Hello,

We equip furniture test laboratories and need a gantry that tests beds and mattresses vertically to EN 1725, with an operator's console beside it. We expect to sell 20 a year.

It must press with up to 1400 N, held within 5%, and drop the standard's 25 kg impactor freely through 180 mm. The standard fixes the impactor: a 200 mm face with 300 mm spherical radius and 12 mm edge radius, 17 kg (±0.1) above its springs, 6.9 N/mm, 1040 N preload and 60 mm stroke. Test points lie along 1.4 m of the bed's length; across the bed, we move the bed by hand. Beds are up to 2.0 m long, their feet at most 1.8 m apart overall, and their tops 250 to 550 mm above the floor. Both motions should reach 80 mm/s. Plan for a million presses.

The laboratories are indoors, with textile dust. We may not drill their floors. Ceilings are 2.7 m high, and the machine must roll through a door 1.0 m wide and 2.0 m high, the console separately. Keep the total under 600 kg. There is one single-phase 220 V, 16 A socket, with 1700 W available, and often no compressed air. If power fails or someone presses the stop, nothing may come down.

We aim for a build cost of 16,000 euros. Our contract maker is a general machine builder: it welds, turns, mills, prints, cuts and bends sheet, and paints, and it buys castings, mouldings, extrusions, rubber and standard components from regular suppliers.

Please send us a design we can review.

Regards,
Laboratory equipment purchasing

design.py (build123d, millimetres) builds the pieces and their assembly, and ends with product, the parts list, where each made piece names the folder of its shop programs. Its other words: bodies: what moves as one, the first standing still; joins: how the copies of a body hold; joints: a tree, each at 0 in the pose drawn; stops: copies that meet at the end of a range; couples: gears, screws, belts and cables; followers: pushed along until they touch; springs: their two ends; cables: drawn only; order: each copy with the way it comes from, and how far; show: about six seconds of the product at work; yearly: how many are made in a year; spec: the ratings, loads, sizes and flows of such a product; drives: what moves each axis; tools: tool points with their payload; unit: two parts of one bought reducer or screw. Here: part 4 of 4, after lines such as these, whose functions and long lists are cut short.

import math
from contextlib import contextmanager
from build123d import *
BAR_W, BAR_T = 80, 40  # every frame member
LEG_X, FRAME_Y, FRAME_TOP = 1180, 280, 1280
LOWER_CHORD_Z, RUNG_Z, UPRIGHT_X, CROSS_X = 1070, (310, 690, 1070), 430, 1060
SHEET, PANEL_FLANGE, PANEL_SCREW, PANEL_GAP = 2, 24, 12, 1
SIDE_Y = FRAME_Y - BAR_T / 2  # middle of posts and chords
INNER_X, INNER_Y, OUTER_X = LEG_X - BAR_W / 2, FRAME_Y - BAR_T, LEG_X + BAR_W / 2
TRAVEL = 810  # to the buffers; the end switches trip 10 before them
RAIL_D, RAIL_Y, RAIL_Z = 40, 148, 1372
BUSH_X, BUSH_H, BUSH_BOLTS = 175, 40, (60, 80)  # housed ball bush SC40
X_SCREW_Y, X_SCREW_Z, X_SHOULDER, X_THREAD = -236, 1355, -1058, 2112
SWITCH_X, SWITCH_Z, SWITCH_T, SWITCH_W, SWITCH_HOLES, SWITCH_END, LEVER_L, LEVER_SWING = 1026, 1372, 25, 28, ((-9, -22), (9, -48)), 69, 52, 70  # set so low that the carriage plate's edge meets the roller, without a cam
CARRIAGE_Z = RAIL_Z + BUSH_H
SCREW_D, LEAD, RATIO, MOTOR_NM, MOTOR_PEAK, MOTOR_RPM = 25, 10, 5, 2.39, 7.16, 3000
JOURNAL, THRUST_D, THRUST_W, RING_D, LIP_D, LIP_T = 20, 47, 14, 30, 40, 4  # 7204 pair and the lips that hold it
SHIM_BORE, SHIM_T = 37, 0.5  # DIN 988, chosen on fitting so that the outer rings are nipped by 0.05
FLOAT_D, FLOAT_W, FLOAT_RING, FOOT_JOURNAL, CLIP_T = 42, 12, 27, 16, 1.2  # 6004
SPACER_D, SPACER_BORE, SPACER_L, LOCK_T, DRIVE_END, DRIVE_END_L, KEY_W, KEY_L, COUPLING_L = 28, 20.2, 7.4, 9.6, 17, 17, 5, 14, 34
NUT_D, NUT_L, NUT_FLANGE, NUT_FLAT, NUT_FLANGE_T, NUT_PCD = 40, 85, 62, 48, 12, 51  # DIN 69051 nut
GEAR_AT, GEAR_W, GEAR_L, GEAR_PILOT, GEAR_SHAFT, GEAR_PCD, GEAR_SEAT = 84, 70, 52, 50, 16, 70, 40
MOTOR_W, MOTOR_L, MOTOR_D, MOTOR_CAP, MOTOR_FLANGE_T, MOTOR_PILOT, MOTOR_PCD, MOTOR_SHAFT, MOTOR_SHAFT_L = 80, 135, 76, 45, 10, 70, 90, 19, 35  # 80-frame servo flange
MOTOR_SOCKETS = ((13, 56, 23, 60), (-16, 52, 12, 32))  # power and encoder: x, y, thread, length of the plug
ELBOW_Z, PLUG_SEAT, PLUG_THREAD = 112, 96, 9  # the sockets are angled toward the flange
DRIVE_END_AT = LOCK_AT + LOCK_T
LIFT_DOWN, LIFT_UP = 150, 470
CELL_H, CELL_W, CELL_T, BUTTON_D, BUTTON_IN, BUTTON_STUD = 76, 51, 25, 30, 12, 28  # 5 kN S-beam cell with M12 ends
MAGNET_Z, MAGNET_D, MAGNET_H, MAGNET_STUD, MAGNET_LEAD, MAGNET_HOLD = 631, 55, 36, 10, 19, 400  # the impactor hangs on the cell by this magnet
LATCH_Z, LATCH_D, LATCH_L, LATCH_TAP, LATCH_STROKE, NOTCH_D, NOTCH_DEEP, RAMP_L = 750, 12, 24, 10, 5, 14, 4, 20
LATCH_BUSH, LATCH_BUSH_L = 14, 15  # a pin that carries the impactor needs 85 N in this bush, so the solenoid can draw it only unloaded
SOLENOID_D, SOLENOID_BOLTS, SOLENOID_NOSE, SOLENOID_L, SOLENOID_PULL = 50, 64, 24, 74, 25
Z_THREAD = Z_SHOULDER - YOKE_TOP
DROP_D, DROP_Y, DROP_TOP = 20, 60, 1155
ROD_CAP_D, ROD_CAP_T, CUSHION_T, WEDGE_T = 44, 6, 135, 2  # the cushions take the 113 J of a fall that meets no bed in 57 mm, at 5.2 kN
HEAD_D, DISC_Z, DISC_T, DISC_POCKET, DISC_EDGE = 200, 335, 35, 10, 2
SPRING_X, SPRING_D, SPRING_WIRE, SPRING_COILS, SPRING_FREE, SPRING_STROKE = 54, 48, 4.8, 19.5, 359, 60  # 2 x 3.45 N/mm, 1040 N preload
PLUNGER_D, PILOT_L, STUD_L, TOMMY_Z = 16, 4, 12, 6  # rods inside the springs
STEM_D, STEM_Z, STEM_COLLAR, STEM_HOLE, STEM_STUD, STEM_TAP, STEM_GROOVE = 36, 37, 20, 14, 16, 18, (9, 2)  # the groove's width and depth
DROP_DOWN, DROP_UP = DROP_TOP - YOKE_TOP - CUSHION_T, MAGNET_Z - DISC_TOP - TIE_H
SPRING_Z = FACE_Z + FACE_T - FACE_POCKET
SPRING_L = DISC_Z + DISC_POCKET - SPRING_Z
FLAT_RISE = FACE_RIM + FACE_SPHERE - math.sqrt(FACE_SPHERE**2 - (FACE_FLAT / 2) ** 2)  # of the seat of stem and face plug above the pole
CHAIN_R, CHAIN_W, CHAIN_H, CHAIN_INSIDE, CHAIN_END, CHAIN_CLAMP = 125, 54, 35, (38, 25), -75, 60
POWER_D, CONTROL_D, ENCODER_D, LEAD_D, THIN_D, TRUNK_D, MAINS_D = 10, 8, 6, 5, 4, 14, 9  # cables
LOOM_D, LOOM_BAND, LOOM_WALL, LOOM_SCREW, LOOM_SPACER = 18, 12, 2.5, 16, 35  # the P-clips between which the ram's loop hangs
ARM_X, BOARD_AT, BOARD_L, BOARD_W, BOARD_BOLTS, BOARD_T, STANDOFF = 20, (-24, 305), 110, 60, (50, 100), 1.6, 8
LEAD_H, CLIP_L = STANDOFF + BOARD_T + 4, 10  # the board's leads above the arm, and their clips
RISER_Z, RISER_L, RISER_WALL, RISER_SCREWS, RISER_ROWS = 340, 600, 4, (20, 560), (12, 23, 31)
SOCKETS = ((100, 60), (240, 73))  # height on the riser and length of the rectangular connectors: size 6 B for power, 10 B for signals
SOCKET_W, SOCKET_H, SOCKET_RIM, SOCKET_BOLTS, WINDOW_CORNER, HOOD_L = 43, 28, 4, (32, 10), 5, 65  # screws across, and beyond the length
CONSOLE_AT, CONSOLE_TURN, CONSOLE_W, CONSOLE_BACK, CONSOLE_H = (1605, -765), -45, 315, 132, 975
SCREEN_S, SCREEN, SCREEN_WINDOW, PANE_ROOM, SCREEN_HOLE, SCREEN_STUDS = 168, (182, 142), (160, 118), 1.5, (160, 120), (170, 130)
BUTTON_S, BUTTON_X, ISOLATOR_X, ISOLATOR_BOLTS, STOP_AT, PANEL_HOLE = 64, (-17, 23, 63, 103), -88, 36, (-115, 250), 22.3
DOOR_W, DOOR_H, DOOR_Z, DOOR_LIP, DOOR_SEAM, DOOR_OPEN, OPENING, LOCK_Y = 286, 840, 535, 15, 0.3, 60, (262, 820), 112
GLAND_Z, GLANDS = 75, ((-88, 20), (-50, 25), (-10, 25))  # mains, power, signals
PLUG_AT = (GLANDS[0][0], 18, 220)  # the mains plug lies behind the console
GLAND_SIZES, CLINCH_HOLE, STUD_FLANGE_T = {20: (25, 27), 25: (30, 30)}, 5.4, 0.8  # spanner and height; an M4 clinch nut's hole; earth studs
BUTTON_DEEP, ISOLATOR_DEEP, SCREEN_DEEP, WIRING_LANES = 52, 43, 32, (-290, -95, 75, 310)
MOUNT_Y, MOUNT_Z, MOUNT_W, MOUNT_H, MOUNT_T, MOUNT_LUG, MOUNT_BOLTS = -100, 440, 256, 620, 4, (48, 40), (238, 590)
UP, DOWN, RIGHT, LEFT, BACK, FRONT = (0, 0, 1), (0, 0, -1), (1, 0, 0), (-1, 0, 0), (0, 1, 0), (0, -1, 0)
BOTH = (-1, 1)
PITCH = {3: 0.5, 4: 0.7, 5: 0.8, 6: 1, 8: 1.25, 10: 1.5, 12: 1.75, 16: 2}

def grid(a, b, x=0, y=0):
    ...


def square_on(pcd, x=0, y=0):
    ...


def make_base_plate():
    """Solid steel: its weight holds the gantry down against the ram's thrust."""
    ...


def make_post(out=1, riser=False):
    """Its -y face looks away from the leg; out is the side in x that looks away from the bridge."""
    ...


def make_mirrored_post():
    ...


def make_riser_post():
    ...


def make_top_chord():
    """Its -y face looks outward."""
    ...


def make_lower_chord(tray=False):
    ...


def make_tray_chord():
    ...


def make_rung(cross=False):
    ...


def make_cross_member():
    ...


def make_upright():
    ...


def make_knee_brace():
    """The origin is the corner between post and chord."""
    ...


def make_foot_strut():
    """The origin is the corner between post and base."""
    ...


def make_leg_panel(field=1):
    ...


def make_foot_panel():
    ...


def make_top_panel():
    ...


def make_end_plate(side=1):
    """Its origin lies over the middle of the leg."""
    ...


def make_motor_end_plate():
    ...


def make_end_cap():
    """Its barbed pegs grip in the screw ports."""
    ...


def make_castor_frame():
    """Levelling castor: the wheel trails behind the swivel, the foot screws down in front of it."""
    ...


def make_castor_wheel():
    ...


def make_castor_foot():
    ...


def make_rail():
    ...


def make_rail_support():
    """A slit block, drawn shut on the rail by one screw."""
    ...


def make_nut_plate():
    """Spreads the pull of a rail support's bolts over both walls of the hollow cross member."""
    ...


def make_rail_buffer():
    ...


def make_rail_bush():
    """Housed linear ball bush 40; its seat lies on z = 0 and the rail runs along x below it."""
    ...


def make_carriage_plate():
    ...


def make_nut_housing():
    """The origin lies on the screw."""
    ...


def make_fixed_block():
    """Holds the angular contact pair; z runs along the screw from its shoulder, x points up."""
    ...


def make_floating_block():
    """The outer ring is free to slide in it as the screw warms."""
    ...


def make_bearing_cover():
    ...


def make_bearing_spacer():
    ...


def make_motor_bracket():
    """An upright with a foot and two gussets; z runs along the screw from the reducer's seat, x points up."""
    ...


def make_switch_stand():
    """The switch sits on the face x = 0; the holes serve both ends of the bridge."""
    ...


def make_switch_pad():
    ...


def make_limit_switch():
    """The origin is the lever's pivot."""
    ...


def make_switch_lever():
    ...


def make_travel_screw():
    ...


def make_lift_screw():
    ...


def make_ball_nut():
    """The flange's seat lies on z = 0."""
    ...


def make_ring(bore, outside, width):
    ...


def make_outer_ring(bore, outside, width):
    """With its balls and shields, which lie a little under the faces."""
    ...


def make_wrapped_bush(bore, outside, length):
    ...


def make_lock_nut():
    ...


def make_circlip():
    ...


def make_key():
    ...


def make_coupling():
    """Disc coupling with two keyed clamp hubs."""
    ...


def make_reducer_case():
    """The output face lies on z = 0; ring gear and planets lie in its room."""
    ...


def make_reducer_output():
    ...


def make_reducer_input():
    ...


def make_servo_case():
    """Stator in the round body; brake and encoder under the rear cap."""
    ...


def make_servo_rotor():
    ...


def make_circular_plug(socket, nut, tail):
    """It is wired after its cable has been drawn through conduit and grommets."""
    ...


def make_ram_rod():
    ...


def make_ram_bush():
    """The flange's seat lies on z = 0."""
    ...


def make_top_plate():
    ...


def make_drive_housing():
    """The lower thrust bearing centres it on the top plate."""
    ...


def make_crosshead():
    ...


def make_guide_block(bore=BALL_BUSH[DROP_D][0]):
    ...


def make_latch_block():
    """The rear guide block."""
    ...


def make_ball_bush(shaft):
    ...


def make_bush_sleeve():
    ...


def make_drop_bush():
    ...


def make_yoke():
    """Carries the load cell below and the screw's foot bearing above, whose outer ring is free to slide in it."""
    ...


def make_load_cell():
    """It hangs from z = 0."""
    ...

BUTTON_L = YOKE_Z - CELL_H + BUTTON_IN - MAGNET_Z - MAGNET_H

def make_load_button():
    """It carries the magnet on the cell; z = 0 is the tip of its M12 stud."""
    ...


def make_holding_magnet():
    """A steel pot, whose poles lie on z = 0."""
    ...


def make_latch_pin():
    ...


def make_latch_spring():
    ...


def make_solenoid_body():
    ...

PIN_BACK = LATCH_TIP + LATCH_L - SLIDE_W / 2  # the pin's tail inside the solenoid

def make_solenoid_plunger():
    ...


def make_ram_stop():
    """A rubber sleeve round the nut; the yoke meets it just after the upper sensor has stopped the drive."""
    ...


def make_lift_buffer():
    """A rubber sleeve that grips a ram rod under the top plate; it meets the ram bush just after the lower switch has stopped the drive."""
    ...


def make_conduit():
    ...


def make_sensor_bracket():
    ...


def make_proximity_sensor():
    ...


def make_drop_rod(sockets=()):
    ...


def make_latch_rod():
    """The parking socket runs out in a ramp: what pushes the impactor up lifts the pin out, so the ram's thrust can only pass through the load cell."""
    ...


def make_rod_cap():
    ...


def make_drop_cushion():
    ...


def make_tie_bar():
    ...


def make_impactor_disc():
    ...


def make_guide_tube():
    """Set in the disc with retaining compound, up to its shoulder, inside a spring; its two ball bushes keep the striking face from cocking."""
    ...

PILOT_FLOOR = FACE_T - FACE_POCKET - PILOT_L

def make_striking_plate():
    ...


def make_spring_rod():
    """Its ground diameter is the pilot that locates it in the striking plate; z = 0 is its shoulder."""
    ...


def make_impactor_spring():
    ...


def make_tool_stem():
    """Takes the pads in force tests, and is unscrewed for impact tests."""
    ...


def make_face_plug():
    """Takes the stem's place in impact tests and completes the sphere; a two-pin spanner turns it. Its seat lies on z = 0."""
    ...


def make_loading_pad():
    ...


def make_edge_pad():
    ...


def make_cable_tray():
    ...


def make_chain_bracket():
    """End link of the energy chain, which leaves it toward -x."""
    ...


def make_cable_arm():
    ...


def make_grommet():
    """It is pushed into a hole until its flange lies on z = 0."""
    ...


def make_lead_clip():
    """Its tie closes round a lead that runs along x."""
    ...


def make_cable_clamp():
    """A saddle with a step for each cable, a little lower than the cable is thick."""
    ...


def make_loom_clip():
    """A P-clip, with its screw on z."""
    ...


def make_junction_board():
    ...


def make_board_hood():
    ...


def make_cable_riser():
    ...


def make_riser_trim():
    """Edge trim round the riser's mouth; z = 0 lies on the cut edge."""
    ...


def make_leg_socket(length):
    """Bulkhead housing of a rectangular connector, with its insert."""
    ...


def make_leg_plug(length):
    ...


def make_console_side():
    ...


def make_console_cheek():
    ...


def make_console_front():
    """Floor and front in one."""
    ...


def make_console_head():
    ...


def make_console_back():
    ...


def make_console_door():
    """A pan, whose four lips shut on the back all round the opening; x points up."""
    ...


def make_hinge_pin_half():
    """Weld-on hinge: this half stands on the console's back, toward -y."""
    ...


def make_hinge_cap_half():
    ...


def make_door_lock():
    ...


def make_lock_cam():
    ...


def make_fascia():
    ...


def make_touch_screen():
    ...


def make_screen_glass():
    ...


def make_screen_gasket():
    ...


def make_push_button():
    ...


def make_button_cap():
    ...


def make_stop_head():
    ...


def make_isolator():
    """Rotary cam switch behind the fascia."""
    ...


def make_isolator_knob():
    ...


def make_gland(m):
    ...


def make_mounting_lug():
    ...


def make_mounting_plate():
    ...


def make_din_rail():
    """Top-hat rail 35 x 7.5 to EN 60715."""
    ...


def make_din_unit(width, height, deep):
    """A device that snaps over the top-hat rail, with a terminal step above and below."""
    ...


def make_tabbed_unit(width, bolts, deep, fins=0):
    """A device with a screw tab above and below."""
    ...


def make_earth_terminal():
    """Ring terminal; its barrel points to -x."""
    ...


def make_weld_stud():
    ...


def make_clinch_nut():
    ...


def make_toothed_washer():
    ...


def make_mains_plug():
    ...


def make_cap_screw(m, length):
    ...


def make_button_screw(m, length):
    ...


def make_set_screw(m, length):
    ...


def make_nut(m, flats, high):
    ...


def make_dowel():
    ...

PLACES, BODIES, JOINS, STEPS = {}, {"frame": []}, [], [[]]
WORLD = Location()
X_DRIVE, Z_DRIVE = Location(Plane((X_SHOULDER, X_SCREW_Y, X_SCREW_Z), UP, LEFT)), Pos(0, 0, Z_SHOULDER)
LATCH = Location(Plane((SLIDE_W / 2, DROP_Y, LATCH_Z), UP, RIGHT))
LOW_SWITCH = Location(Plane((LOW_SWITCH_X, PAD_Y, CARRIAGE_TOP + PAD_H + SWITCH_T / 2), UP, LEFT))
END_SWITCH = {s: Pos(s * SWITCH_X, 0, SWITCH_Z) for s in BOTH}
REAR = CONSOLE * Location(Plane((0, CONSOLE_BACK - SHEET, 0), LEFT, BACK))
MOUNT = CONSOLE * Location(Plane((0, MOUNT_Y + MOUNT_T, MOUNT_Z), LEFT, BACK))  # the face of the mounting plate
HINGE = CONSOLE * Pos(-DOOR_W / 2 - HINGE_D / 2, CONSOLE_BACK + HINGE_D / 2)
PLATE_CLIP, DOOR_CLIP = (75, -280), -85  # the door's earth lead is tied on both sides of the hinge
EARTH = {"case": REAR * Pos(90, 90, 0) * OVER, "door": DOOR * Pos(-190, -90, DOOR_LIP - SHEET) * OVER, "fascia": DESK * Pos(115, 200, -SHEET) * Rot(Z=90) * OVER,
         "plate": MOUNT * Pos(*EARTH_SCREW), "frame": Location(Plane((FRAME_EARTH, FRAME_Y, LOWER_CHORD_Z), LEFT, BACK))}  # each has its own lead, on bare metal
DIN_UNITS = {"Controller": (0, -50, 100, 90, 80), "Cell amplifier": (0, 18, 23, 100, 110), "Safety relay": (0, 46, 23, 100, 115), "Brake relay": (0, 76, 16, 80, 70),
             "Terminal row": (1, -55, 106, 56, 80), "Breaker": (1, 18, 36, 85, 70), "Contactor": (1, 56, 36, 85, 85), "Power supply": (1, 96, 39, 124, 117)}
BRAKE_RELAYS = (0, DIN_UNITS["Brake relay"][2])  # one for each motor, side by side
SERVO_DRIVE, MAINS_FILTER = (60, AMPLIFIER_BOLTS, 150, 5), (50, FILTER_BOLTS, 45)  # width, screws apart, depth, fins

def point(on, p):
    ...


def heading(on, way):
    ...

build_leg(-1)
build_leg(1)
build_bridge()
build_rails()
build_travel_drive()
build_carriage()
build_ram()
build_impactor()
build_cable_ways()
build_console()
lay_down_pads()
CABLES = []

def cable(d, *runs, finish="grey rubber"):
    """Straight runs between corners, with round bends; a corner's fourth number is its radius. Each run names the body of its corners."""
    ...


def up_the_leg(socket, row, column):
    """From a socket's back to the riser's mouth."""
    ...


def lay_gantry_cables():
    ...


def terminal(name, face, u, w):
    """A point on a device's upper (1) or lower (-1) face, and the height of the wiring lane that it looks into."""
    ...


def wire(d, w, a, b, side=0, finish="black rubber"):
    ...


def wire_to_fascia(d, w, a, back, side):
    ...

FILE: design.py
def lay_console_cables():
    for k, (u, _) in enumerate(GLANDS):
        d = TRUNK_D if k else MAINS_D
        end, _ = terminal("Terminal row", -1, u - DIN_UNITS["Terminal row"][1], 40)
        inside = [point(MOUNT, end), point(MOUNT, (u, GLAND_Z - MOUNT_Z, 40)), point(REAR, (u, GLAND_Z, 70))]
        if k:
            floor, z, x = point(REAR, (u, d / 2, 170)), RISER_Z + SOCKETS[k - 1][0], OUTER_X + 190 + 25 * k
            outside = [floor, point(REAR, (u, d / 2, 310 - 30 * k)), (x, SIDE_Y - 150, d / 2), (x, SIDE_Y, d / 2), (x, SIDE_Y, z), (OUTER_X + BAR_T + SOCKET_H + HOOD_L, SIDE_Y, z)]
        else:
            outside = [point(REAR, (u, PLUG_AT[1], 170)), point(REAR, PLUG_AT)]
        cable(d, ("frame", inside + outside))
    wire_to_fascia(ENCODER_D, 50, ("Terminal row", 1, -40), (ISOLATOR_X + 12, BUTTON_S, -SHEET - ISOLATOR_DEEP), -142)
    wire_to_fascia(ENCODER_D, 48, ("Breaker", 1, 0), (ISOLATOR_X, BUTTON_S + 12, -SHEET - ISOLATOR_DEEP), 142)
    wire(ENCODER_D, 36, ("Breaker", -1, 0), ("Mains filter", 1, 0), 138)
    wire(ENCODER_D, 26, ("Mains filter", -1, 10), ("Contactor", 1, 8), 130)
    wire(LEAD_D, 14, ("Mains filter", -1, -10), ("Power supply", 1, -6), 124)
    wire(ENCODER_D, 62, ("Contactor", -1, 0), ("Lift drive", 1, 8), 130)
    wire(ENCODER_D, 80, ("Lift drive", 1, -8), ("Travel drive", 1, 0))
    wire(ENCODER_D, 56, ("Power supply", 1, 6), ("Terminal row", 1, 48))
    wire(ENCODER_D, 12, ("Controller", -1, -35), ("Terminal row", 1, 20))
    wire(LEAD_D, 22, ("Cell amplifier", -1, 0), ("Terminal row", 1, 32))
    wire(THIN_D, 8, ("Cell amplifier", 1, 0), ("Controller", 1, 30))
    wire(THIN_D, 16, ("Safety relay", 1, -5), ("Controller", 1, 40))
    wire(THIN_D, 44, ("Safety relay", -1, -8), ("Contactor", 1, 14))
    wire(THIN_D, 28, ("Safety relay", -1, -2), ("Terminal row", 1, 38))
    for k, drive in enumerate(("Travel drive", "Lift drive")):
        wire(THIN_D, 46 - 8 * k, (drive, -1, 14), ("Brake relay", 1, BRAKE_RELAYS[k]))
        wire(THIN_D, 32 - 12 * k, ("Safety relay", -1, 4), ("Brake relay", -1, BRAKE_RELAYS[k] + 4))
        wire(THIN_D, 40 + 10 * k, ("Brake relay", -1, BRAKE_RELAYS[k] - 3), ("Terminal row", 1, 44))
        wire(CONTROL_D, 20 + 12 * k, (drive, -1, 4), ("Terminal row", 1, -20 + 12 * k), -136)
        wire(ENCODER_D, 42 + 18 * k, (drive, -1, -8), ("Terminal row", 1, -28), -126)
        wire(LEAD_D, 52, (drive, -1, -20 + 30 * k), ("Controller", 1, 8 * k))
    wire_to_fascia(THIN_D, 70, ("Safety relay", 1, 5), (*STOP_AT, -BUTTON_DEEP), 80)
    wire_to_fascia(LEAD_D, 28, ("Controller", 1, 20), (-40, SCREEN_S, -SCREEN_DEEP), 104)
    for k, x in enumerate(BUTTON_X):
        wire_to_fascia(3, 10 + 4 * k, ("Controller", 1, -40), (x, BUTTON_S, -BUTTON_DEEP), -126)


def earth_lead(name, run, under=STUD_FLANGE_T, body="frame", tied=()):
    """A run of corners, and from its end into the barrel of a ring terminal."""
    cable(THIN_D, ("frame", run), (body, [point(EARTH[name], p) for p in (*tied, (-45, 0, under + 3), (-18, 0, under + 3))]), finish="green rubber")


def lay_earth_leads():
    def from_terminals(face, u, w, *corners):
        start, _ = terminal("Terminal row", face, u, w)
        return [point(MOUNT, p) for p in (start, *[(start[0] if x is None else x, y, z) for x, y, z in corners])]
    low, middle, _, high = WIRING_LANES
    earth_lead("plate", from_terminals(-1, 22, 15), 0)
    earth_lead("case", from_terminals(-1, 50, 25, (None, low - 60, 25)))
    x, y = PLATE_CLIP[0] + 35, PLATE_CLIP[1]
    earth_lead("door", from_terminals(-1, 40, LEAD_H, (None, y, LEAD_H), (x, y, LEAD_H), (x, y, CONSOLE_BACK - MOUNT_Y)), body="door", tied=[(DOOR_CLIP + s * 18, 0, LEAD_H) for s in BOTH])
    earth_lead("fascia", [*from_terminals(1, -48, 58, (None, middle, 58), (-148, middle, 58), (-148, high, 58)), point(EARTH["fascia"], (-45, 0, 50))])
    earth_lead("frame", [*up_the_leg(0, 0, 0), (OUTER_X + BAR_T / 2, FRAME_Y + 15, LOWER_CHORD_Z)], 0)


lay_gantry_cables()
lay_console_cables()
lay_earth_leads()


# ================================================================ pieces
STEEL, SHEET_STEEL, TURNING, SHAFT, ALUMINIUM, PROFILE = "mild steel S235", "steel DC01", "free-cutting steel 11SMnPb30", "hardened shaft steel", "aluminium 6061-T6", "aluminium 6063-T6"
PALE, GREY, CREAM, RED, BRIGHT, PLATED, ANODISED = "#cfccd2 paint", "#aaa7a9 paint", "#d9dcf0 paint", "#a8121a paint", "bright steel", "zinc steel", "aluminium"
LINED = "mild steel strip with sintered bronze and PTFE lining"
CASTOR, SWITCH = "levelling castor 56, plate 100 x 68, 250 kg", "roller lever limit switch, trips at 20 degrees, 24 V 5 A"
REDUCER, SERVO = f"planetary reducer 70, {RATIO}:1, 40 N m", f"servo motor 230 V 750 W, {MOTOR_RPM} rpm, {MOTOR_NM} N m, with 24 V brake and 17-bit encoder"
SOLENOID = f"tubular pull solenoid {SOLENOID_D} x {SOLENOID_L} with end-position switch, 24 V 12 W, continuous duty, {SOLENOID_PULL} N at {LATCH_STROKE} mm"
STANDARD = {"Screw": "ISO4762", "Button screw": "ISO7380", "Set screw": "ISO4026"}


def thread(d, start, way, length, male=False, pitch=None):
    return {"male": male, "d": d, "pitch": pitch or PITCH[d], "from": point(WORLD, start), "to": point(Pos(*start), [length * w for w in way])}


def screw_threads(length):
    return [thread(SCREW_D, (0, 0, 0), DOWN, length, True, LEAD), thread(JOURNAL, (0, 0, DRIVE_END_AT), DOWN, LOCK_T + 3, True, 1)]


def barrel(m, pitch=1.5):
    return [thread(m, (0, 0, 0), DOWN, 14, True, pitch)]


def made(material, finish, **more):
    return {"material": material, "finish": finish, **more}


def bought(name, material, finish, grams, threads=None):
    return {"bought": name, "material": material, "finish": finish, "grams": grams, **({"threads": threads} if threads else {})}


NUT_THREAD = [thread(SCREW_D, (0, 0, NUT_FLANGE_T - 2), DOWN, NUT_L - 4, pitch=LEAD)]
MADE = {
    "Base plate": made(STEEL, GREY),
    "Post": made(PROFILE, PALE),
    "Mirrored post": made(PROFILE, PALE),
    "Riser post": made(PROFILE, PALE),
    "Top chord": made(PROFILE, PALE),
    "Tray chord": made(PROFILE, PALE),
    "Lower chord": made(PROFILE, PALE),
    "Rung": made(PROFILE, PALE),
    "Cross member": made(PROFILE, PALE),
    "Upright": made(PROFILE, PALE),
    "Knee brace": made(ALUMINIUM, PALE),
    "Foot strut": made(ALUMINIUM, PALE),
    "Leg panel": made(SHEET_STEEL, GREY),
    "Foot panel": made(SHEET_STEEL, GREY),
    "Top panel": made(SHEET_STEEL, GREY),
    "End plate": made(STEEL, GREY),
    "Motor end plate": made(STEEL, GREY),
    "Rail": made(SHAFT, BRIGHT),
    "Rail support": made(ALUMINIUM, ANODISED),
    "Nut plate": made(STEEL, PLATED),
    "Rail buffer": made("rubber", "grey rubber"),
    "Carriage plate": made(STEEL, GREY),
    "Nut housing": made(ALUMINIUM, ANODISED),
    "Fixed block": made(STEEL, PLATED),
    "Floating block": made(STEEL, PLATED),
    "Bearing cover": made(TURNING, PLATED),
    "Bearing spacer": made(TURNING, "blackened steel"),
    "Motor bracket": made(ALUMINIUM, ANODISED),
    "Switch stand": made(ALUMINIUM, ANODISED),
    "Switch pad": made(ALUMINIUM, ANODISED),
    "Ram rod": made(SHAFT, BRIGHT),
    "Top plate": made(STEEL, PLATED),
    "Drive housing": made(ALUMINIUM, ANODISED),
    "Crosshead": made(STEEL, PLATED),
    "Guide block": made(ALUMINIUM, ANODISED),
    "Latch block": made(ALUMINIUM, ANODISED),
    "Bush sleeve": made(PROFILE, "aluminium"),
    "Drop bush": made("acetal (POM)", "white plastic"),
    "Yoke": made(STEEL, PLATED),
    "Load button": made("steel C45", PLATED, threads=[thread(12, (0, 0, 0), DOWN, BUTTON_STUD - 2 * PITCH[12], male=True),
                                                      thread(8, (0, 0, -BUTTON_L - MAGNET_STUD), UP, MAGNET_STUD - 2 * PITCH[8], male=True)]),
    "Ram stop": made("rubber", "grey rubber"),
    "Lift buffer": made("rubber", "light grey rubber"),
    "Latch pin": made("steel C45", "steel"),
    "Latch spring": made("spring steel", "steel"),
    "Conduit": made(PROFILE, ANODISED),
    "Sensor bracket": made(STEEL, GREY),
    "Drop rod": made(SHAFT, BRIGHT),
    "Latch rod": made(SHAFT, BRIGHT),
    "Rod cap": made(TURNING, PLATED),
    "Drop cushion": made("rubber", "light grey rubber"),
    "Tie bar": made(STEEL, PLATED),
    "Impactor disc": made(STEEL, PLATED),
    "Guide tube": made(TURNING, PLATED),
    "Striking plate": made(STEEL, PLATED, threads=[*[thread(10, (s * SPRING_X, 0, PILOT_FLOOR), DOWN, STUD_L + 1) for s in BOTH], thread(16, (0, 0, FLAT_RISE), UP, STEM_TAP)]),
    "Spring rod": made(SHAFT, BRIGHT, threads=[thread(10, (0, 0, -STUD_L), UP, STUD_L - 2 * PITCH[10], male=True)]),
    "Impactor spring": made("spring steel", RED),
    "Tool stem": made(TURNING, PLATED, threads=[thread(16, (0, 0, STEM_STUD), DOWN, STEM_STUD - 2 * PITCH[16], male=True)]),
    "Face plug": made(TURNING, PLATED, threads=[thread(16, (0, 0, STEM_STUD), DOWN, STEM_STUD - 2 * PITCH[16], male=True)]),
    "Loading pad": made(ALUMINIUM, ANODISED),
    "Edge pad": made(ALUMINIUM, ANODISED),
    "Cable tray": made(SHEET_STEEL, PALE),
    "Cable arm": made(STEEL, GREY),
    "Cable clamp": made("acetal (POM)", "grey plastic"),
    "Junction board": made("FR4", "green plastic"),
    "Board hood": made(SHEET_STEEL, GREY),
    "Cable riser": made(PROFILE, PALE),
    "Console side": made(SHEET_STEEL, CREAM),

    "Console cheek": made(SHEET_STEEL, CREAM),
    "Console front": made(SHEET_STEEL, CREAM),
    "Console head": made(SHEET_STEEL, CREAM),
    "Console back": made(SHEET_STEEL, CREAM),
    "Console door": made(SHEET_STEEL, CREAM),
    "Fascia": made(SHEET_STEEL, PALE),
    "Mounting lug": made(STEEL, CREAM),
    "Mounting plate": made(STEEL, PLATED),
}
BOUGHT = {
    "End cap": bought("end cap for profile 80 x 40", "PA6", "light grey plastic", 12),
    "Castor frame": bought(CASTOR, "steel", PLATED, 620),
    "Castor wheel": bought(CASTOR, "PA6", "light grey plastic", 70),
    "Castor foot": bought(CASTOR, "steel", PLATED, 280),
    "Rail bush": bought("housed linear ball bush 40, block 102 x 90 x 78", "aluminium", ANODISED, 1590, [thread(10, (x, y, 0), DOWN, 25) for x, y in grid(*BUSH_BOLTS)]),
    "Limit switch": bought(SWITCH, "zinc", RED, 110),
    "Switch lever": bought(SWITCH, "steel", RED, 25),
    "Travel screw": bought(f"ball screw and nut 25 x 10, thread {X_THREAD} long, 29 kN", "bearing steel", BRIGHT, 7600, screw_threads(X_THREAD)),
    "Travel nut": bought(f"ball screw and nut 25 x 10, thread {X_THREAD} long, 29 kN", "bearing steel", "steel", 572, NUT_THREAD),
    "Lift screw": bought(f"ball screw and nut 25 x 10, thread {Z_THREAD} long, 29 kN", "bearing steel", BRIGHT, 3000, screw_threads(Z_THREAD)),
    "Lift nut": bought(f"ball screw and nut 25 x 10, thread {Z_THREAD} long, 29 kN", "bearing steel", "brass", 572, NUT_THREAD),
    "Thrust bearing inner ring": bought("angular contact ball bearing 7204 B, for pairing, 20 x 47 x 14", "bearing steel", "steel", 40),
    "Thrust bearing outer ring": bought("angular contact ball bearing 7204 B, for pairing, 20 x 47 x 14", "bearing steel", "steel", 70),
    "Foot bearing inner ring": {"bought": "BEARING 6004"},
    "Foot bearing outer ring": {"bought": "BEARING 6004"},
    "Lock nut": bought("self-locking slotted nut M20 x 1, 32 x 9.6", "steel", "blackened steel", 28, [thread(JOURNAL, (0, 0, 0), UP, LOCK_T, pitch=1)]),
    "Shim": bought("shim ring 37 x 47 x 0.5, steel, DIN 988", "steel", "steel", 2.6),
    "Wedge washer": bought("wedge lock washer pair M10, 10.7 x 16.6 x 2", "steel", PLATED, 2),
    "Latch bush": bought("wrapped composite bush 12 x 14 x 15", LINED, "tin-plated steel", 4.5),
    "Lead clip": bought("self-adhesive stand-off clip with cable tie", "PA6", "light grey plastic", 1),
    "Weld stud": bought("weld stud M4 x 10, ISO 13918 PT", "steel", "copper", 1.1, [thread(4, (0, 0, 10), DOWN, 9, True)]),
    "Clinch nut": {"bought": "CLINCH M4"},
    "Nut M4": {"bought": "ISO4032 M4"},
    "Circlip": bought("retaining ring for a 20 shaft, 1.2 thick", "spring steel", "blackened steel", 1.5),
    "Key": bought("parallel key DIN 6885 A 5 x 5 x 14", "steel", "steel", 2.5),
    "Coupling": bought("disc coupling 40 x 34 with keyed clamp hubs 17 and 16, 25 N m, 50 N m peak", "aluminium", ANODISED, 90),
    "Reducer case": bought(REDUCER, "steel", PALE, 1000, [thread(5, (x, y, GEAR_L), DOWN, 12) for x, y in square_on(MOTOR_PCD)]),
    "Reducer output": bought(REDUCER, "steel", "steel", 160),
    "Reducer input": bought(REDUCER, "steel", "steel", 150),
    "Servo case": bought(SERVO, "aluminium", PALE, 2400, [thread(m, (x, y, PLUG_SEAT), DOWN, PLUG_THREAD, True, 1) for x, y, m, _ in MOTOR_SOCKETS]),
    "Servo rotor": bought(SERVO, "steel", "steel", 900),
    "Motor plug": bought("circular power plug M23, 6 poles, 28 A 630 V, cable 7 to 12 mm", "zinc", PLATED, 110, [thread(23, (0, 0, 0), UP, PLUG_THREAD, pitch=1)]),
    "Encoder plug": bought("circular signal plug M12, 8 poles, 2 A 30 V, cable 4 to 8 mm", "zinc", PLATED, 25, [thread(12, (0, 0, 0), UP, PLUG_THREAD, pitch=1)]),
    "Ram bush": bought("long flanged linear ball bush 30 x 45 x 123", "bearing steel", "steel", 970),
    "Drop ball bush": bought("linear ball bush 20 x 32 x 42, standard, 882 N", "bearing steel", "steel", 87),
    "Spring rod bush": bought("linear ball bush 16 x 28 x 37, standard, 774 N", "bearing steel", "steel", 69),
    "Holding magnet": bought(f"permanent holding magnet {MAGNET_D} x {MAGNET_H}, M8, {MAGNET_HOLD} N, released by 24 V 12 W", "steel", PLATED, 550, [thread(8, (0, 0, MAGNET_H), DOWN, MAGNET_STUD + 2)]),
    "Load cell": bought("S-beam load cell 5 kN, 2 mV/V, 350 ohm, M12", "steel", PLATED, 600, [thread(12, (0, 0, 0), DOWN, 17), thread(12, (0, 0, -CELL_H), UP, 17)]),
    "Solenoid": bought(SOLENOID, "steel", PLATED, 900),
    "Solenoid plunger": bought(SOLENOID, "steel", "steel", 60, [thread(5, (0, 0, PIN_BACK), DOWN, 8, True)]),
    "Proximity sensor": bought("inductive proximity sensor M12, 4 mm, 24 V PNP", "brass", PLATED, 25, [thread(12, (0, 0, 0), UP, 45, True, 1)]),
    "Grommet": bought("push-in rubber grommet for a 22 hole", "rubber", "grey rubber", 3),
    "Riser trim": bought("open tube bush for box section 80 x 40 x 4", "PVC", "light grey plastic", 6),
    "Toothed washer": bought("toothed lock washer DIN 6797 A 4.3", "spring steel", PLATED, 0.1),
    "Board spacer": bought("spacer sleeve 3.2 x 6 x 8", "PA6", "white plastic", 0.2),
    "Chain bracket": bought(f"energy chain {CHAIN_INSIDE[1]} x {CHAIN_INSIDE[0]}, R{CHAIN_R}, 1.3 m, with two end brackets", "PA6", "light grey plastic", 30),
    "Loom clip": bought(f"P-clip for a loom of {LOOM_D}, rubber-lined steel, M5", "steel", PLATED, 9),
    "Clip spacer": bought(f"spacer sleeve 5.3 x 10 x {LOOM_SPACER}", "aluminium", ANODISED, 5.3),
    "Power socket": bought("rectangular connector 6 B, bulkhead housing with insert for 10 poles and earth, 16 A 500 V", "aluminium", GREY, 120),
    "Power plug": bought("rectangular connector 6 B, hood with insert for 10 poles and earth, 16 A 500 V", "aluminium", GREY, 160),
    "Leg socket": bought("rectangular connector 10 B, bulkhead housing with keyed 42-pole insert, 10 A 250 V", "aluminium", GREY, 150),
    "Leg plug": bought("rectangular connector 10 B, hood with keyed 42-pole insert, 10 A 250 V", "aluminium", GREY, 190),
    "Hinge pin half": bought("weld-on lift-off hinge with tabs, 12 x 60", STEEL, CREAM, 32),
    "Hinge cap half": bought("weld-on lift-off hinge with tabs, 12 x 60", STEEL, CREAM, 19),
    "Door lock": bought("cam lock 19 x 19", "zinc", "chrome", 35, barrel(19, 1)),
    "Lock cam": bought("cam lock 19 x 19", "steel", "zinc steel", 10),
    "Touch screen": bought("touch screen 7 inch, 24 V 6 W", "ABS", "light grey plastic", 520, [thread(3, (x, y, 0), DOWN, 8, True) for x, y in grid(*SCREEN_STUDS)]),
    "Screen gasket": bought("touch screen 7 inch, 24 V 6 W", "rubber", "grey rubber", 2),
    "Screen glass": bought("touch screen 7 inch, 24 V 6 W", "glass", "#8d8b90 plastic", 40),
    "Button": bought("lit push button 22 mm, 24 V 3 A", "PA6", PLATED, 35, barrel(22)),
    "Button cap": bought("lit push button 22 mm, 24 V 3 A", "PC", "grey plastic", 3),
    "Stop button": bought("emergency stop button 22 mm, 30 mm head, twist release, two break contacts, 24 V 3 A", "PA6", PLATED, 40, barrel(22)),
    "Stop button cap": bought("emergency stop button 22 mm, 30 mm head, twist release, two break contacts, 24 V 3 A", "PC", "#b01820 plastic", 10),
    "Isolator": bought("rotary cam switch, two poles, 20 A 250 V", "PA6", "grey plastic", 90, [thread(4, (x, y, 0), DOWN, 12) for x, y in grid(ISOLATOR_BOLTS, ISOLATOR_BOLTS)]),
    "Isolator knob": bought("knob of the rotary cam switch", "PA6", "grey plastic", 8),
    "Gland M25": bought("cable gland M25 x 1.5, long thread, cable 9 to 17 mm, nylon", "PA6", "light grey plastic", 19, barrel(25)),
    "Gland M20": bought("cable gland M20 x 1.5, long thread, cable 7 to 13 mm, nylon", "PA6", "light grey plastic", 12, barrel(20)),
    "Top-hat rail": bought("top-hat rail 35 x 7.5, 240 long", "steel", "zinc steel", 75),
    "Controller": bought("programmable controller 24 V 8 W, 14 inputs, 10 outputs, 2 analogue inputs, 2 pulse axes, buzzer", "PC", "grey plastic", 420),
    "Cell amplifier": bought("load cell amplifier 24 V 2 W, 0 to 10 V", "PC", "grey plastic", 130),
    "Safety relay": bought("safety relay 24 V, two channels, 3 contacts 6 A", "PC", "grey plastic", 190),
    "Brake relay": bought("brake relay 24 V, two contacts 8 A", "PC", "grey plastic", 70),
    "Terminal row": bought("terminal blocks, 3 tiers, 20 A 500 V, with earth terminals and fuses T4 A and T2 A", "PC", "grey plastic", 260),
    "Breaker": bought("circuit breaker, two poles, C16 230 V", "PC", "grey plastic", 230),
    "Contactor": bought("contactor 18 A 230 V, coil 24 V", "PC", "grey plastic", 380),
    "Power supply": bought("power supply 230 V to 24 V 10 A", "PC", "grey plastic", 600),
    "Servo drive": bought("servo drive 230 V 750 W, 5.1 A, 15 A peak, with braking resistor", "aluminium", "dark grey plastic", 1400),
    "Mains filter": bought("mains filter 250 V 16 A", "steel", "zinc steel", 300),
    "Earth terminal": bought("ring terminal M4, 2.5 mm2", "copper", "tin", 1.5),
    "Mains plug": bought("earthed mains plug 16 A 250 V", "PVC", "grey plastic", 45),
    "Dowel": {"bought": "ISO2338 6x20"},
    "Nut M8": {"bought": "ISO4032 M8"},
    "Nut M3": {"bought": "ISO4032 M3"},
    "Jam nut": {"bought": "ISO4035 M12"},
    "Sensor nut": {"bought": "ISO4035 M12x1"},
    "Panel nut M19": bought("thin panel nut M19x1, hexagon 22, 3 thick, brass", "brass", PLATED, 3.5, [thread(19, (0, 0, 0), UP, 3, pitch=1)]),
    "Panel nut M20": bought("thin panel nut M20x1.5, hexagon 24, 3 thick, brass", "brass", PLATED, 4.5, [thread(20, (0, 0, 0), UP, 3, pitch=1.5)]),
    "Panel nut M22": bought("thin panel nut M22x1.5, hexagon 27, 3 thick, brass", "brass", PLATED, 6, [thread(22, (0, 0, 0), UP, 3, pitch=1.5)]),
    "Panel nut M25": bought("thin panel nut M25x1.5, hexagon 30, 3 thick, brass", "brass", PLATED, 7, [thread(25, (0, 0, 0), UP, 3, pitch=1.5)]),
    **{f"{kind} {name.split()[-1]}": {"bought": f"{norm} {name.split()[-1]}"} for kind, norm in STANDARD.items() for name in PLACES if name.startswith(f"{kind} M")},
}


def copies(name, piece):
    return [place * piece for place in PLACES[name]]


if __name__ == "__main__":
    assembly = Compound(children=[
        *copies("Base plate", make_base_plate()),  # Base plate
        *copies("Post", make_post()),  # Post
        *copies("Mirrored post", make_mirrored_post()),  # Mirrored post
        *copies("Riser post", make_riser_post()),  # Riser post
        *copies("Top chord", make_top_chord()),  # Top chord
        *copies("Tray chord", make_tray_chord()),  # Tray chord
        *copies("Lower chord", make_lower_chord()),  # Lower chord
        *copies("Rung", make_rung()),  # Rung
        *copies("Cross member", make_cross_member()),  # Cross member
        *copies("Upright", make_upright()),  # Upright
        *copies("Knee brace", make_knee_brace()),  # Knee brace
        *copies("Foot strut", make_foot_strut()),  # Foot strut
        *copies("Leg panel", make_leg_panel()),  # Leg panel
        *copies("Foot panel", make_foot_panel()),  # Foot panel
        *copies("Top panel", make_top_panel()),  # Top panel
        *copies("End plate", make_end_plate()),  # End plate
        *copies("Motor end plate", make_motor_end_plate()),  # Motor end plate
        *copies("Rail", make_rail()),  # Rail
        *copies("Rail support", make_rail_support()),  # Rail support
        *copies("Nut plate", make_nut_plate()),  # Nut plate
        *copies("Rail buffer", make_rail_buffer()),  # Rail buffer
        *copies("Carriage plate", make_carriage_plate()),  # Carriage plate
        *copies("Nut housing", make_nut_housing()),  # Nut housing
        *copies("Fixed block", make_fixed_block()),  # Fixed block
        *copies("Floating block", make_floating_block()),  # Floating block
        *copies("Bearing cover", make_bearing_cover()),  # Bearing cover
        *copies("Bearing spacer", make_bearing_spacer()),  # Bearing spacer
        *copies("Motor bracket", make_motor_bracket()),  # Motor bracket
        *copies("Switch stand", make_switch_stand()),  # Switch stand
        *copies("Switch pad", make_switch_pad()),  # Switch pad
        *copies("Ram rod", make_ram_rod()),  # Ram rod
        *copies("Top plate", make_top_plate()),  # Top plate
        *copies("Drive housing", make_drive_housing()),  # Drive housing
        *copies("Crosshead", make_crosshead()),  # Crosshead
        *copies("Guide block", make_guide_block()),  # Guide block
        *copies("Latch block", make_latch_block()),  # Latch block
        *copies("Bush sleeve", make_bush_sleeve()),  # Bush sleeve
        *copies("Drop bush", make_drop_bush()),  # Drop bush
        *copies("Yoke", make_yoke()),  # Yoke
        *copies("Load button", make_load_button()),  # Load button
        *copies("Ram stop", make_ram_stop()),  # Ram stop
        *copies("Lift buffer", make_lift_buffer()),  # Lift buffer
        *copies("Latch pin", make_latch_pin()),  # Latch pin
        *copies("Latch spring", make_latch_spring()),  # Latch spring
        *copies("Conduit", make_conduit()),  # Conduit
        *copies("Sensor bracket", make_sensor_bracket()),  # Sensor bracket
        *copies("Drop rod", make_drop_rod()),  # Drop rod
        *copies("Latch rod", make_latch_rod()),  # Latch rod
        *copies("Rod cap", make_rod_cap()),  # Rod cap
        *copies("Drop cushion", make_drop_cushion()),  # Drop cushion
        *copies("Tie bar", make_tie_bar()),  # Tie bar
        *copies("Impactor disc", make_impactor_disc()),  # Impactor disc
        *copies("Guide tube", make_guide_tube()),  # Guide tube
        *copies("Striking plate", make_striking_plate()),  # Striking plate
        *copies("Spring rod", make_spring_rod()),  # Spring rod
        *copies("Impactor spring", make_impactor_spring()),  # Impactor spring
        *copies("Tool stem", make_tool_stem()),  # Tool stem
        *copies("Face plug", make_face_plug()),  # Face plug
        *copies("Loading pad", make_loading_pad()),  # Loading pad
        *copies("Edge pad", make_edge_pad()),  # Edge pad
        *copies("Cable tray", make_cable_tray()),  # Cable tray
        *copies("Cable arm", make_cable_arm()),  # Cable arm
        *copies("Cable clamp", make_cable_clamp()),  # Cable clamp
        *copies("Junction board", make_junction_board()),  # Junction board
        *copies("Board hood", make_board_hood()),  # Board hood
        *copies("Cable riser", make_cable_riser()),  # Cable riser
        *copies("Console side", make_console_side()),  # Console side
        *copies("Console cheek", make_console_cheek()),  # Console cheek
        *copies("Console front", make_console_front()),  # Console front
        *copies("Console head", make_console_head()),  # Console head
        *copies("Console back", make_console_back()),  # Console back
        *copies("Console door", make_console_door()),  # Console door
        *copies("Fascia", make_fascia()),  # Fascia
        *copies("Mounting lug", make_mounting_lug()),  # Mounting lug
        *copies("Mounting plate", make_mounting_plate()),  # Mounting plate
        *copies("End cap", make_end_cap()),  # End cap
        *copies("Castor frame", make_castor_frame()),  # Castor frame
        *copies("Castor wheel", make_castor_wheel()),  # Castor wheel
        *copies("Castor foot", make_castor_foot()),  # Castor foot
        *copies("Rail bush", make_rail_bush()),  # Rail bush
        *copies("Limit switch", make_limit_switch()),  # Limit switch
        *copies("Switch lever", make_switch_lever()),  # Switch lever
        *copies("Travel screw", make_travel_screw()),  # Travel screw
        *copies("Travel nut", make_ball_nut()),  # Travel nut
        *copies("Lift screw", make_lift_screw()),  # Lift screw
        *copies("Lift nut", make_ball_nut()),  # Lift nut
        *copies("Thrust bearing inner ring", make_ring(JOURNAL, RING_D, THRUST_W)),  # Thrust bearing inner ring
        *copies("Thrust bearing outer ring", make_outer_ring(RING_D, THRUST_D, THRUST_W)),  # Thrust bearing outer ring
        *copies("Foot bearing inner ring", make_ring(JOURNAL, FLOAT_RING, FLOAT_W)),  # Foot bearing inner ring
        *copies("Foot bearing outer ring", make_outer_ring(FLOAT_RING, FLOAT_D, FLOAT_W)),  # Foot bearing outer ring
        *copies("Lock nut", make_lock_nut()),  # Lock nut
        *copies("Shim", make_ring(SHIM_BORE, THRUST_D - 0.1, SHIM_T)),  # Shim
        *copies("Wedge washer", make_ring(10.7, 16.6, WEDGE_T)),  # Wedge washer
        *copies("Latch bush", make_wrapped_bush(LATCH_D, LATCH_BUSH, LATCH_BUSH_L)),  # Latch bush
        *copies("Lead clip", make_lead_clip()),  # Lead clip
        *copies("Weld stud", make_weld_stud()),  # Weld stud
        *copies("Clinch nut", make_clinch_nut()),  # Clinch nut
        *copies("Nut M4", make_nut(4, 7, 3.2)),  # Nut M4
        *copies("Circlip", make_circlip()),  # Circlip
        *copies("Key", make_key()),  # Key
        *copies("Coupling", make_coupling()),  # Coupling
        *copies("Reducer case", make_reducer_case()),  # Reducer case
        *copies("Reducer output", make_reducer_output()),  # Reducer output
        *copies("Reducer input", make_reducer_input()),  # Reducer input
        *copies("Servo case", make_servo_case()),  # Servo case
        *copies("Servo rotor", make_servo_rotor()),  # Servo rotor
        *copies("Motor plug", make_circular_plug(0, 27, 16)),  # Motor plug
        *copies("Encoder plug", make_circular_plug(1, 20, 12)),  # Encoder plug
        *copies("Ram bush", make_ram_bush()),  # Ram bush
        *copies("Drop ball bush", make_ball_bush(DROP_D)),  # Drop ball bush
        *copies("Spring rod bush", make_ball_bush(PLUNGER_D)),  # Spring rod bush
        *copies("Holding magnet", make_holding_magnet()),  # Holding magnet
        *copies("Load cell", make_load_cell()),  # Load cell
        *copies("Solenoid", make_solenoid_body()),  # Solenoid
        *copies("Solenoid plunger", make_solenoid_plunger()),  # Solenoid plunger
        *copies("Proximity sensor", make_proximity_sensor()),  # Proximity sensor
        *copies("Grommet", make_grommet()),  # Grommet
        *copies("Riser trim", make_riser_trim()),  # Riser trim
        *copies("Toothed washer", make_toothed_washer()),  # Toothed washer
        *copies("Board spacer", make_ring(3.2, 6, STANDOFF)),  # Board spacer
        *copies("Chain bracket", make_chain_bracket()),  # Chain bracket
        *copies("Loom clip", make_loom_clip()),  # Loom clip
        *copies("Clip spacer", make_ring(5.3, 10, LOOM_SPACER)),  # Clip spacer
        *copies("Power socket", make_leg_socket(SOCKETS[0][1])),  # Power socket
        *copies("Power plug", make_leg_plug(SOCKETS[0][1])),  # Power plug
        *copies("Leg socket", make_leg_socket(SOCKETS[1][1])),  # Leg socket
        *copies("Leg plug", make_leg_plug(SOCKETS[1][1])),  # Leg plug
        *copies("Hinge pin half", make_hinge_pin_half()),  # Hinge pin half
        *copies("Hinge cap half", make_hinge_cap_half()),  # Hinge cap half
        *copies("Door lock", make_door_lock()),  # Door lock
        *copies("Lock cam", make_lock_cam()),  # Lock cam
        *copies("Touch screen", make_touch_screen()),  # Touch screen
        *copies("Screen gasket", make_screen_gasket()),  # Screen gasket
        *copies("Screen glass", make_screen_glass()),  # Screen glass
        *copies("Button", make_push_button()),  # Button
        *copies("Button cap", make_button_cap()),  # Button cap
        *copies("Stop button", make_push_button()),  # Stop button
        *copies("Stop button cap", make_stop_head()),  # Stop button cap
        *copies("Isolator", make_isolator()),  # Isolator
        *copies("Isolator knob", make_isolator_knob()),  # Isolator knob
        *copies("Gland M25", make_gland(25)),  # Gland M25
        *copies("Gland M20", make_gland(20)),  # Gland M20
        *copies("Top-hat rail", make_din_rail()),  # Top-hat rail
        *copies("Controller", make_din_unit(*DIN_UNITS["Controller"][2:])),  # Controller
        *copies("Cell amplifier", make_din_unit(*DIN_UNITS["Cell amplifier"][2:])),  # Cell amplifier
        *copies("Safety relay", make_din_unit(*DIN_UNITS["Safety relay"][2:])),  # Safety relay
        *copies("Brake relay", make_din_unit(*DIN_UNITS["Brake relay"][2:])),  # Brake relay
        *copies("Terminal row", make_din_unit(*DIN_UNITS["Terminal row"][2:])),  # Terminal row
        *copies("Breaker", make_din_unit(*DIN_UNITS["Breaker"][2:])),  # Breaker
        *copies("Contactor", make_din_unit(*DIN_UNITS["Contactor"][2:])),  # Contactor
        *copies("Power supply", make_din_unit(*DIN_UNITS["Power supply"][2:])),  # Power supply
        *copies("Servo drive", make_tabbed_unit(*SERVO_DRIVE)),  # Servo drive
        *copies("Mains filter", make_tabbed_unit(*MAINS_FILTER)),  # Mains filter
        *copies("Earth terminal", make_earth_terminal()),  # Earth terminal
        *copies("Mains plug", make_mains_plug()),  # Mains plug
        *copies("Dowel", make_dowel()),  # Dowel
        *copies("Nut M8", make_nut(8, 13, 6.8)),  # Nut M8
        *copies("Nut M3", make_nut(3, 5.5, 2.4)),  # Nut M3
        *copies("Jam nut", make_nut(12, 18, 6)),  # Jam nut
        *copies("Sensor nut", make_nut(12, 18, 6)),  # Sensor nut
        *copies("Panel nut M19", make_nut(19, 22, 3)),  # Panel nut M19
        *copies("Panel nut M20", make_nut(20, 24, 3)),  # Panel nut M20
        *copies("Panel nut M22", make_nut(22, 27, 3)),  # Panel nut M22
        *copies("Panel nut M25", make_nut(25, 30, 3)),  # Panel nut M25
        *copies("Button screw M4x6", make_button_screw(4, 6)),  # Button screw M4x6
        *copies("Button screw M4x8", make_button_screw(4, 8)),  # Button screw M4x8
        *copies("Button screw M5x10", make_button_screw(5, 10)),  # Button screw M5x10
        *copies("Screw M3x14", make_cap_screw(3, 14)),  # Screw M3x14
        *copies("Screw M4x8", make_cap_screw(4, 8)),  # Screw M4x8
        *copies("Screw M4x12", make_cap_screw(4, 12)),  # Screw M4x12
        *copies("Screw M4x20", make_cap_screw(4, 20)),  # Screw M4x20
        *copies("Screw M4x35", make_cap_screw(4, 35)),  # Screw M4x35
        *copies("Screw M5x8", make_cap_screw(5, 8)),  # Screw M5x8
        *copies("Screw M5x12", make_cap_screw(5, 12)),  # Screw M5x12
        *copies("Screw M5x20", make_cap_screw(5, 20)),  # Screw M5x20
        *copies("Screw M5x45", make_cap_screw(5, 45)),  # Screw M5x45
        *copies("Screw M5x50", make_cap_screw(5, 50)),  # Screw M5x50
        *copies("Screw M6x16", make_cap_screw(6, 16)),  # Screw M6x16
        *copies("Screw M6x20", make_cap_screw(6, 20)),  # Screw M6x20
        *copies("Screw M6x25", make_cap_screw(6, 25)),  # Screw M6x25
        *copies("Screw M6x40", make_cap_screw(6, 40)),  # Screw M6x40
        *copies("Screw M6x45", make_cap_screw(6, 45)),  # Screw M6x45
        *copies("Screw M8x25", make_cap_screw(8, 25)),  # Screw M8x25
        *copies("Screw M8x30", make_cap_screw(8, 30)),  # Screw M8x30
        *copies("Screw M8x35", make_cap_screw(8, 35)),  # Screw M8x35
        *copies("Screw M8x65", make_cap_screw(8, 65)),  # Screw M8x65
        *copies("Screw M8x80", make_cap_screw(8, 80)),  # Screw M8x80
        *copies("Screw M8x110", make_cap_screw(8, 110)),  # Screw M8x110
        *copies("Screw M8x120", make_cap_screw(8, 120)),  # Screw M8x120
        *copies("Screw M10x25", make_cap_screw(10, 25)),  # Screw M10x25
        *copies("Screw M10x30", make_cap_screw(10, 30)),  # Screw M10x30
        *copies("Screw M10x35", make_cap_screw(10, 35)),  # Screw M10x35
        *copies("Screw M10x60", make_cap_screw(10, 60)),  # Screw M10x60
        *copies("Screw M12x20", make_cap_screw(12, 20)),  # Screw M12x20
        *copies("Set screw M6x8", make_set_screw(6, 8)),  # Set screw M6x8
        *copies("Set screw M6x20", make_set_screw(6, 20)),  # Set screw M6x20
        *copies("Set screw M8x16", make_set_screw(8, 16)),  # Set screw M8x16
    ])

# The drives' torque limits, over what running free takes, allow the head 200 N along the bridge (175 MPa in the drop rod)
# and 2400 N onto the bed: half the load cell's range, and below the 3200 N that would lift a leg at the end of the travel
THRUST = round(2 * math.pi * 1000 * MOTOR_NM * RATIO / LEAD * 0.95 * 0.9, -2)  # N, through reducer and screw
FEED = MOTOR_RPM / RATIO / 60 * LEAD  # mm a second
WORK_LOAD, DROP_HEIGHT, ON_BED = 1400, 180, 300
PICK_UP = ON_BED - DROP_UP  # the lift at which the magnet then meets the tie bar


def slide(name, on, moves, start, axis, ends, **more):
    return {"name": name, "type": "slide", "on": on, "moves": moves, "at": list(start), "axis": list(axis), "range": list(ends), **more}


def hinge(name, on, frame, axis=UP, **more):
    return {"name": name, "type": "hinge", "on": on, "moves": name, "at": point(frame, (0, 0, 0)), "axis": heading(frame, axis), **more}


product = {
    "name": "Bed vertical load and impact tester",
    "yearly": 20,
    "pieces": {**{name: {"folder": name.lower().replace(" ", "_"), **piece} for name, piece in MADE.items()}, **BOUGHT},
    "bodies": BODIES,
    "joins": JOINS,
    "joints": [
        slide("travel", "frame", "carriage", (0, 0, RAIL_Z), RIGHT, (-TRAVEL, TRAVEL)),
        slide("lift", "carriage", "ram", (0, 0, CARRIAGE_Z), UP, (-LIFT_DOWN, LIFT_UP)),  # a parked impactor that meets bed or floor is pushed up its rods, out of the latch
        slide("latch", "ram", "latch", point(LATCH, (0, 0, 0)), RIGHT, (0, LATCH_STROKE)),
        # The impactor is drawn parked. Every test starts at DROP_UP, on the magnet, where the load cell weighs it: so the controller knows that it is held, and when it meets the bed.
        # For a fall the unloaded pin is drawn first, and its switch says so; then the magnet lets go. The pin stays out until the magnet has the impactor again.
        slide("drop", "ram", "head", (0, 0, LATCH_Z), UP, (-DROP_DOWN, DROP_UP), after={"lift": ON_BED, "latch": LATCH_STROKE}, holds_by=["Latch pin-1", "Latch rod-1"]),
        slide("spring", "head", "face", (0, 0, DISC_Z), UP, (0, SPRING_STROKE), holds_by="load"),
        hinge("travel screw", "frame", X_DRIVE),
        hinge("travel rotor", "frame", X_DRIVE),
        hinge("lift screw", "ram", Z_DRIVE),
        hinge("lift rotor", "ram", Z_DRIVE),
        # The levers swing both ways, and their own springs bring them back; the side in use is given
        hinge("left lever", "frame", END_SWITCH[-1], FRONT, range=[0, LEVER_SWING]),
        hinge("right lever", "frame", END_SWITCH[1], BACK, range=[0, LEVER_SWING]),
        hinge("low lever", "carriage", LOW_SWITCH, FRONT, range=[0, LEVER_SWING]),
        hinge("door", "frame", HINGE * Pos(0, 0, DOOR_Z), range=[-DOOR_OPEN, 108], holds_by="hand", lifts_off=True),
    ],
    "stops": [
        {"joint": "travel", "at": -TRAVEL, "between": ["Rail bush-1", "Rail buffer-1"]},
        {"joint": "travel", "at": TRAVEL, "between": ["Rail bush-2", "Rail buffer-2"]},
        {"joint": "lift", "at": -LIFT_DOWN, "between": ["Lift buffer-1", "Ram bush-1"]},
        {"joint": "lift", "at": LIFT_UP, "between": ["Yoke-1", "Ram stop-1"]},
        {"joint": "drop", "at": -DROP_DOWN, "between": ["Rod cap-3", "Drop cushion-1"]},
        {"joint": "drop", "at": DROP_UP, "between": ["Tie bar-1", "Holding magnet-1"]},
        {"joint": "spring", "at": 0, "between": ["Rod cap-1", "Impactor disc-1"]},
        {"joint": "spring", "at": SPRING_STROKE, "between": ["Striking plate-1", "Guide tube-1"]},
        {"joint": "door", "at": -DOOR_OPEN, "between": ["Console door-1", "Console back-1"]},
    ],
    "couples": [
        {"follows": "travel screw", "drive": "travel", "ratio": 360 / LEAD, "between": ["Travel screw-1", "Travel nut-1"], "unit": True},
        {"follows": "travel rotor", "drive": "travel screw", "ratio": RATIO, "between": ["Reducer input-1", "Reducer output-1"], "unit": True},
        {"follows": "lift screw", "drive": "lift", "ratio": 360 / LEAD, "between": ["Lift screw-1", "Lift nut-1"], "unit": True},
        {"follows": "lift rotor", "drive": "lift screw", "ratio": RATIO, "between": ["Reducer input-2", "Reducer output-2"], "unit": True},
    ],
    "followers": [{"joint": f"{name} lever", "between": [f"Switch lever-{k + 1}", striker], "toward": -1}
                  for k, (name, striker) in enumerate((("left", "Carriage plate-1"), ("right", "Carriage plate-1"), ("low", "Top plate-1")))],
    "springs": [
        *[{"copy": f"Impactor spring-{k + 1}", "from": ["face", [s * SPRING_X, 0, SPRING_Z]], "to": ["head", [s * SPRING_X, 0, SPRING_Z + SPRING_L]]} for k, s in enumerate(BOTH)],
        {"copy": "Latch spring-1", "from": ["latch", point(LATCH, (0, 0, PIN_BACK))], "to": ["ram", point(LATCH, (0, 0, SOLENOID_NOSE))]},
    ],
    "drives": [
        *[{"joint": joint, "by": [f"Servo case-{k + 1}", f"Servo rotor-{k + 1}"], "rated": THRUST, "peak": round(THRUST * MOTOR_PEAK / MOTOR_NM, -2), "speed": FEED, "brake": True} for k, joint in enumerate(("travel", "lift"))],
        {"joint": "latch", "by": ["Solenoid-1", "Solenoid plunger-1"], "rated": SOLENOID_PULL, "peak": SOLENOID_PULL, "speed": 100, "brake": False},
    ],
    "tools": [{"on": "Tool stem-1", "at": [0, 0, STEM_Z], "payload_kg": 25}],  # the rated 25 kg is the impactor itself; the stem carries only a pad, and presses with WORK_LOAD
    "cables": CABLES,
    "order": STEPS[0],
    "show": [
        {"move": {"lift": LIFT_UP}, "seconds": 0.9},
        {"move": {"travel": -TRAVEL * 0.7}, "seconds": 0.9},
        {"move": {"lift": ON_BED}, "seconds": 0.4},
        {"move": {"latch": LATCH_STROKE}, "seconds": 0.1},
        {"move": {"lift": PICK_UP, "drop": DROP_UP}, "seconds": 0.6},
        {"move": {"latch": 0}, "seconds": 0.1},
        {"move": {"lift": PICK_UP - SPRING_STROKE / 2, "spring": SPRING_STROKE / 2}, "seconds": 0.3},
        {"move": {"lift": PICK_UP, "spring": 0}, "seconds": 0.3},
        {"move": {"lift": PICK_UP + DROP_HEIGHT}, "seconds": 0.5},
        {"move": {"travel": TRAVEL * 0.55}, "seconds": 1.2},
        {"move": {"latch": LATCH_STROKE}, "seconds": 0.15},
        {"move": {"drop": DROP_UP - DROP_HEIGHT}, "seconds": 0.2},
        {"move": {"drop": DROP_UP - DROP_HEIGHT - SPRING_STROKE / 2, "spring": SPRING_STROKE / 2}, "seconds": 0.1},
        {"move": {"drop": DROP_UP - DROP_HEIGHT, "spring": 0}, "seconds": 0.15},
        {"move": {"lift": PICK_UP, "drop": DROP_UP}, "seconds": 0.6},
        {"move": {"latch": 0}, "seconds": 0.1},
        {"move": {"lift": LIFT_UP}, "seconds": 0.7},
    ],
    "spec": {"grams": 558000, "volts": 220, "watts": 1700, "loads": [{"on": "Tool stem-1", "newtons": WORK_LOAD, "way": list(UP), "at": [0, 0, STEM_Z]}]},
}
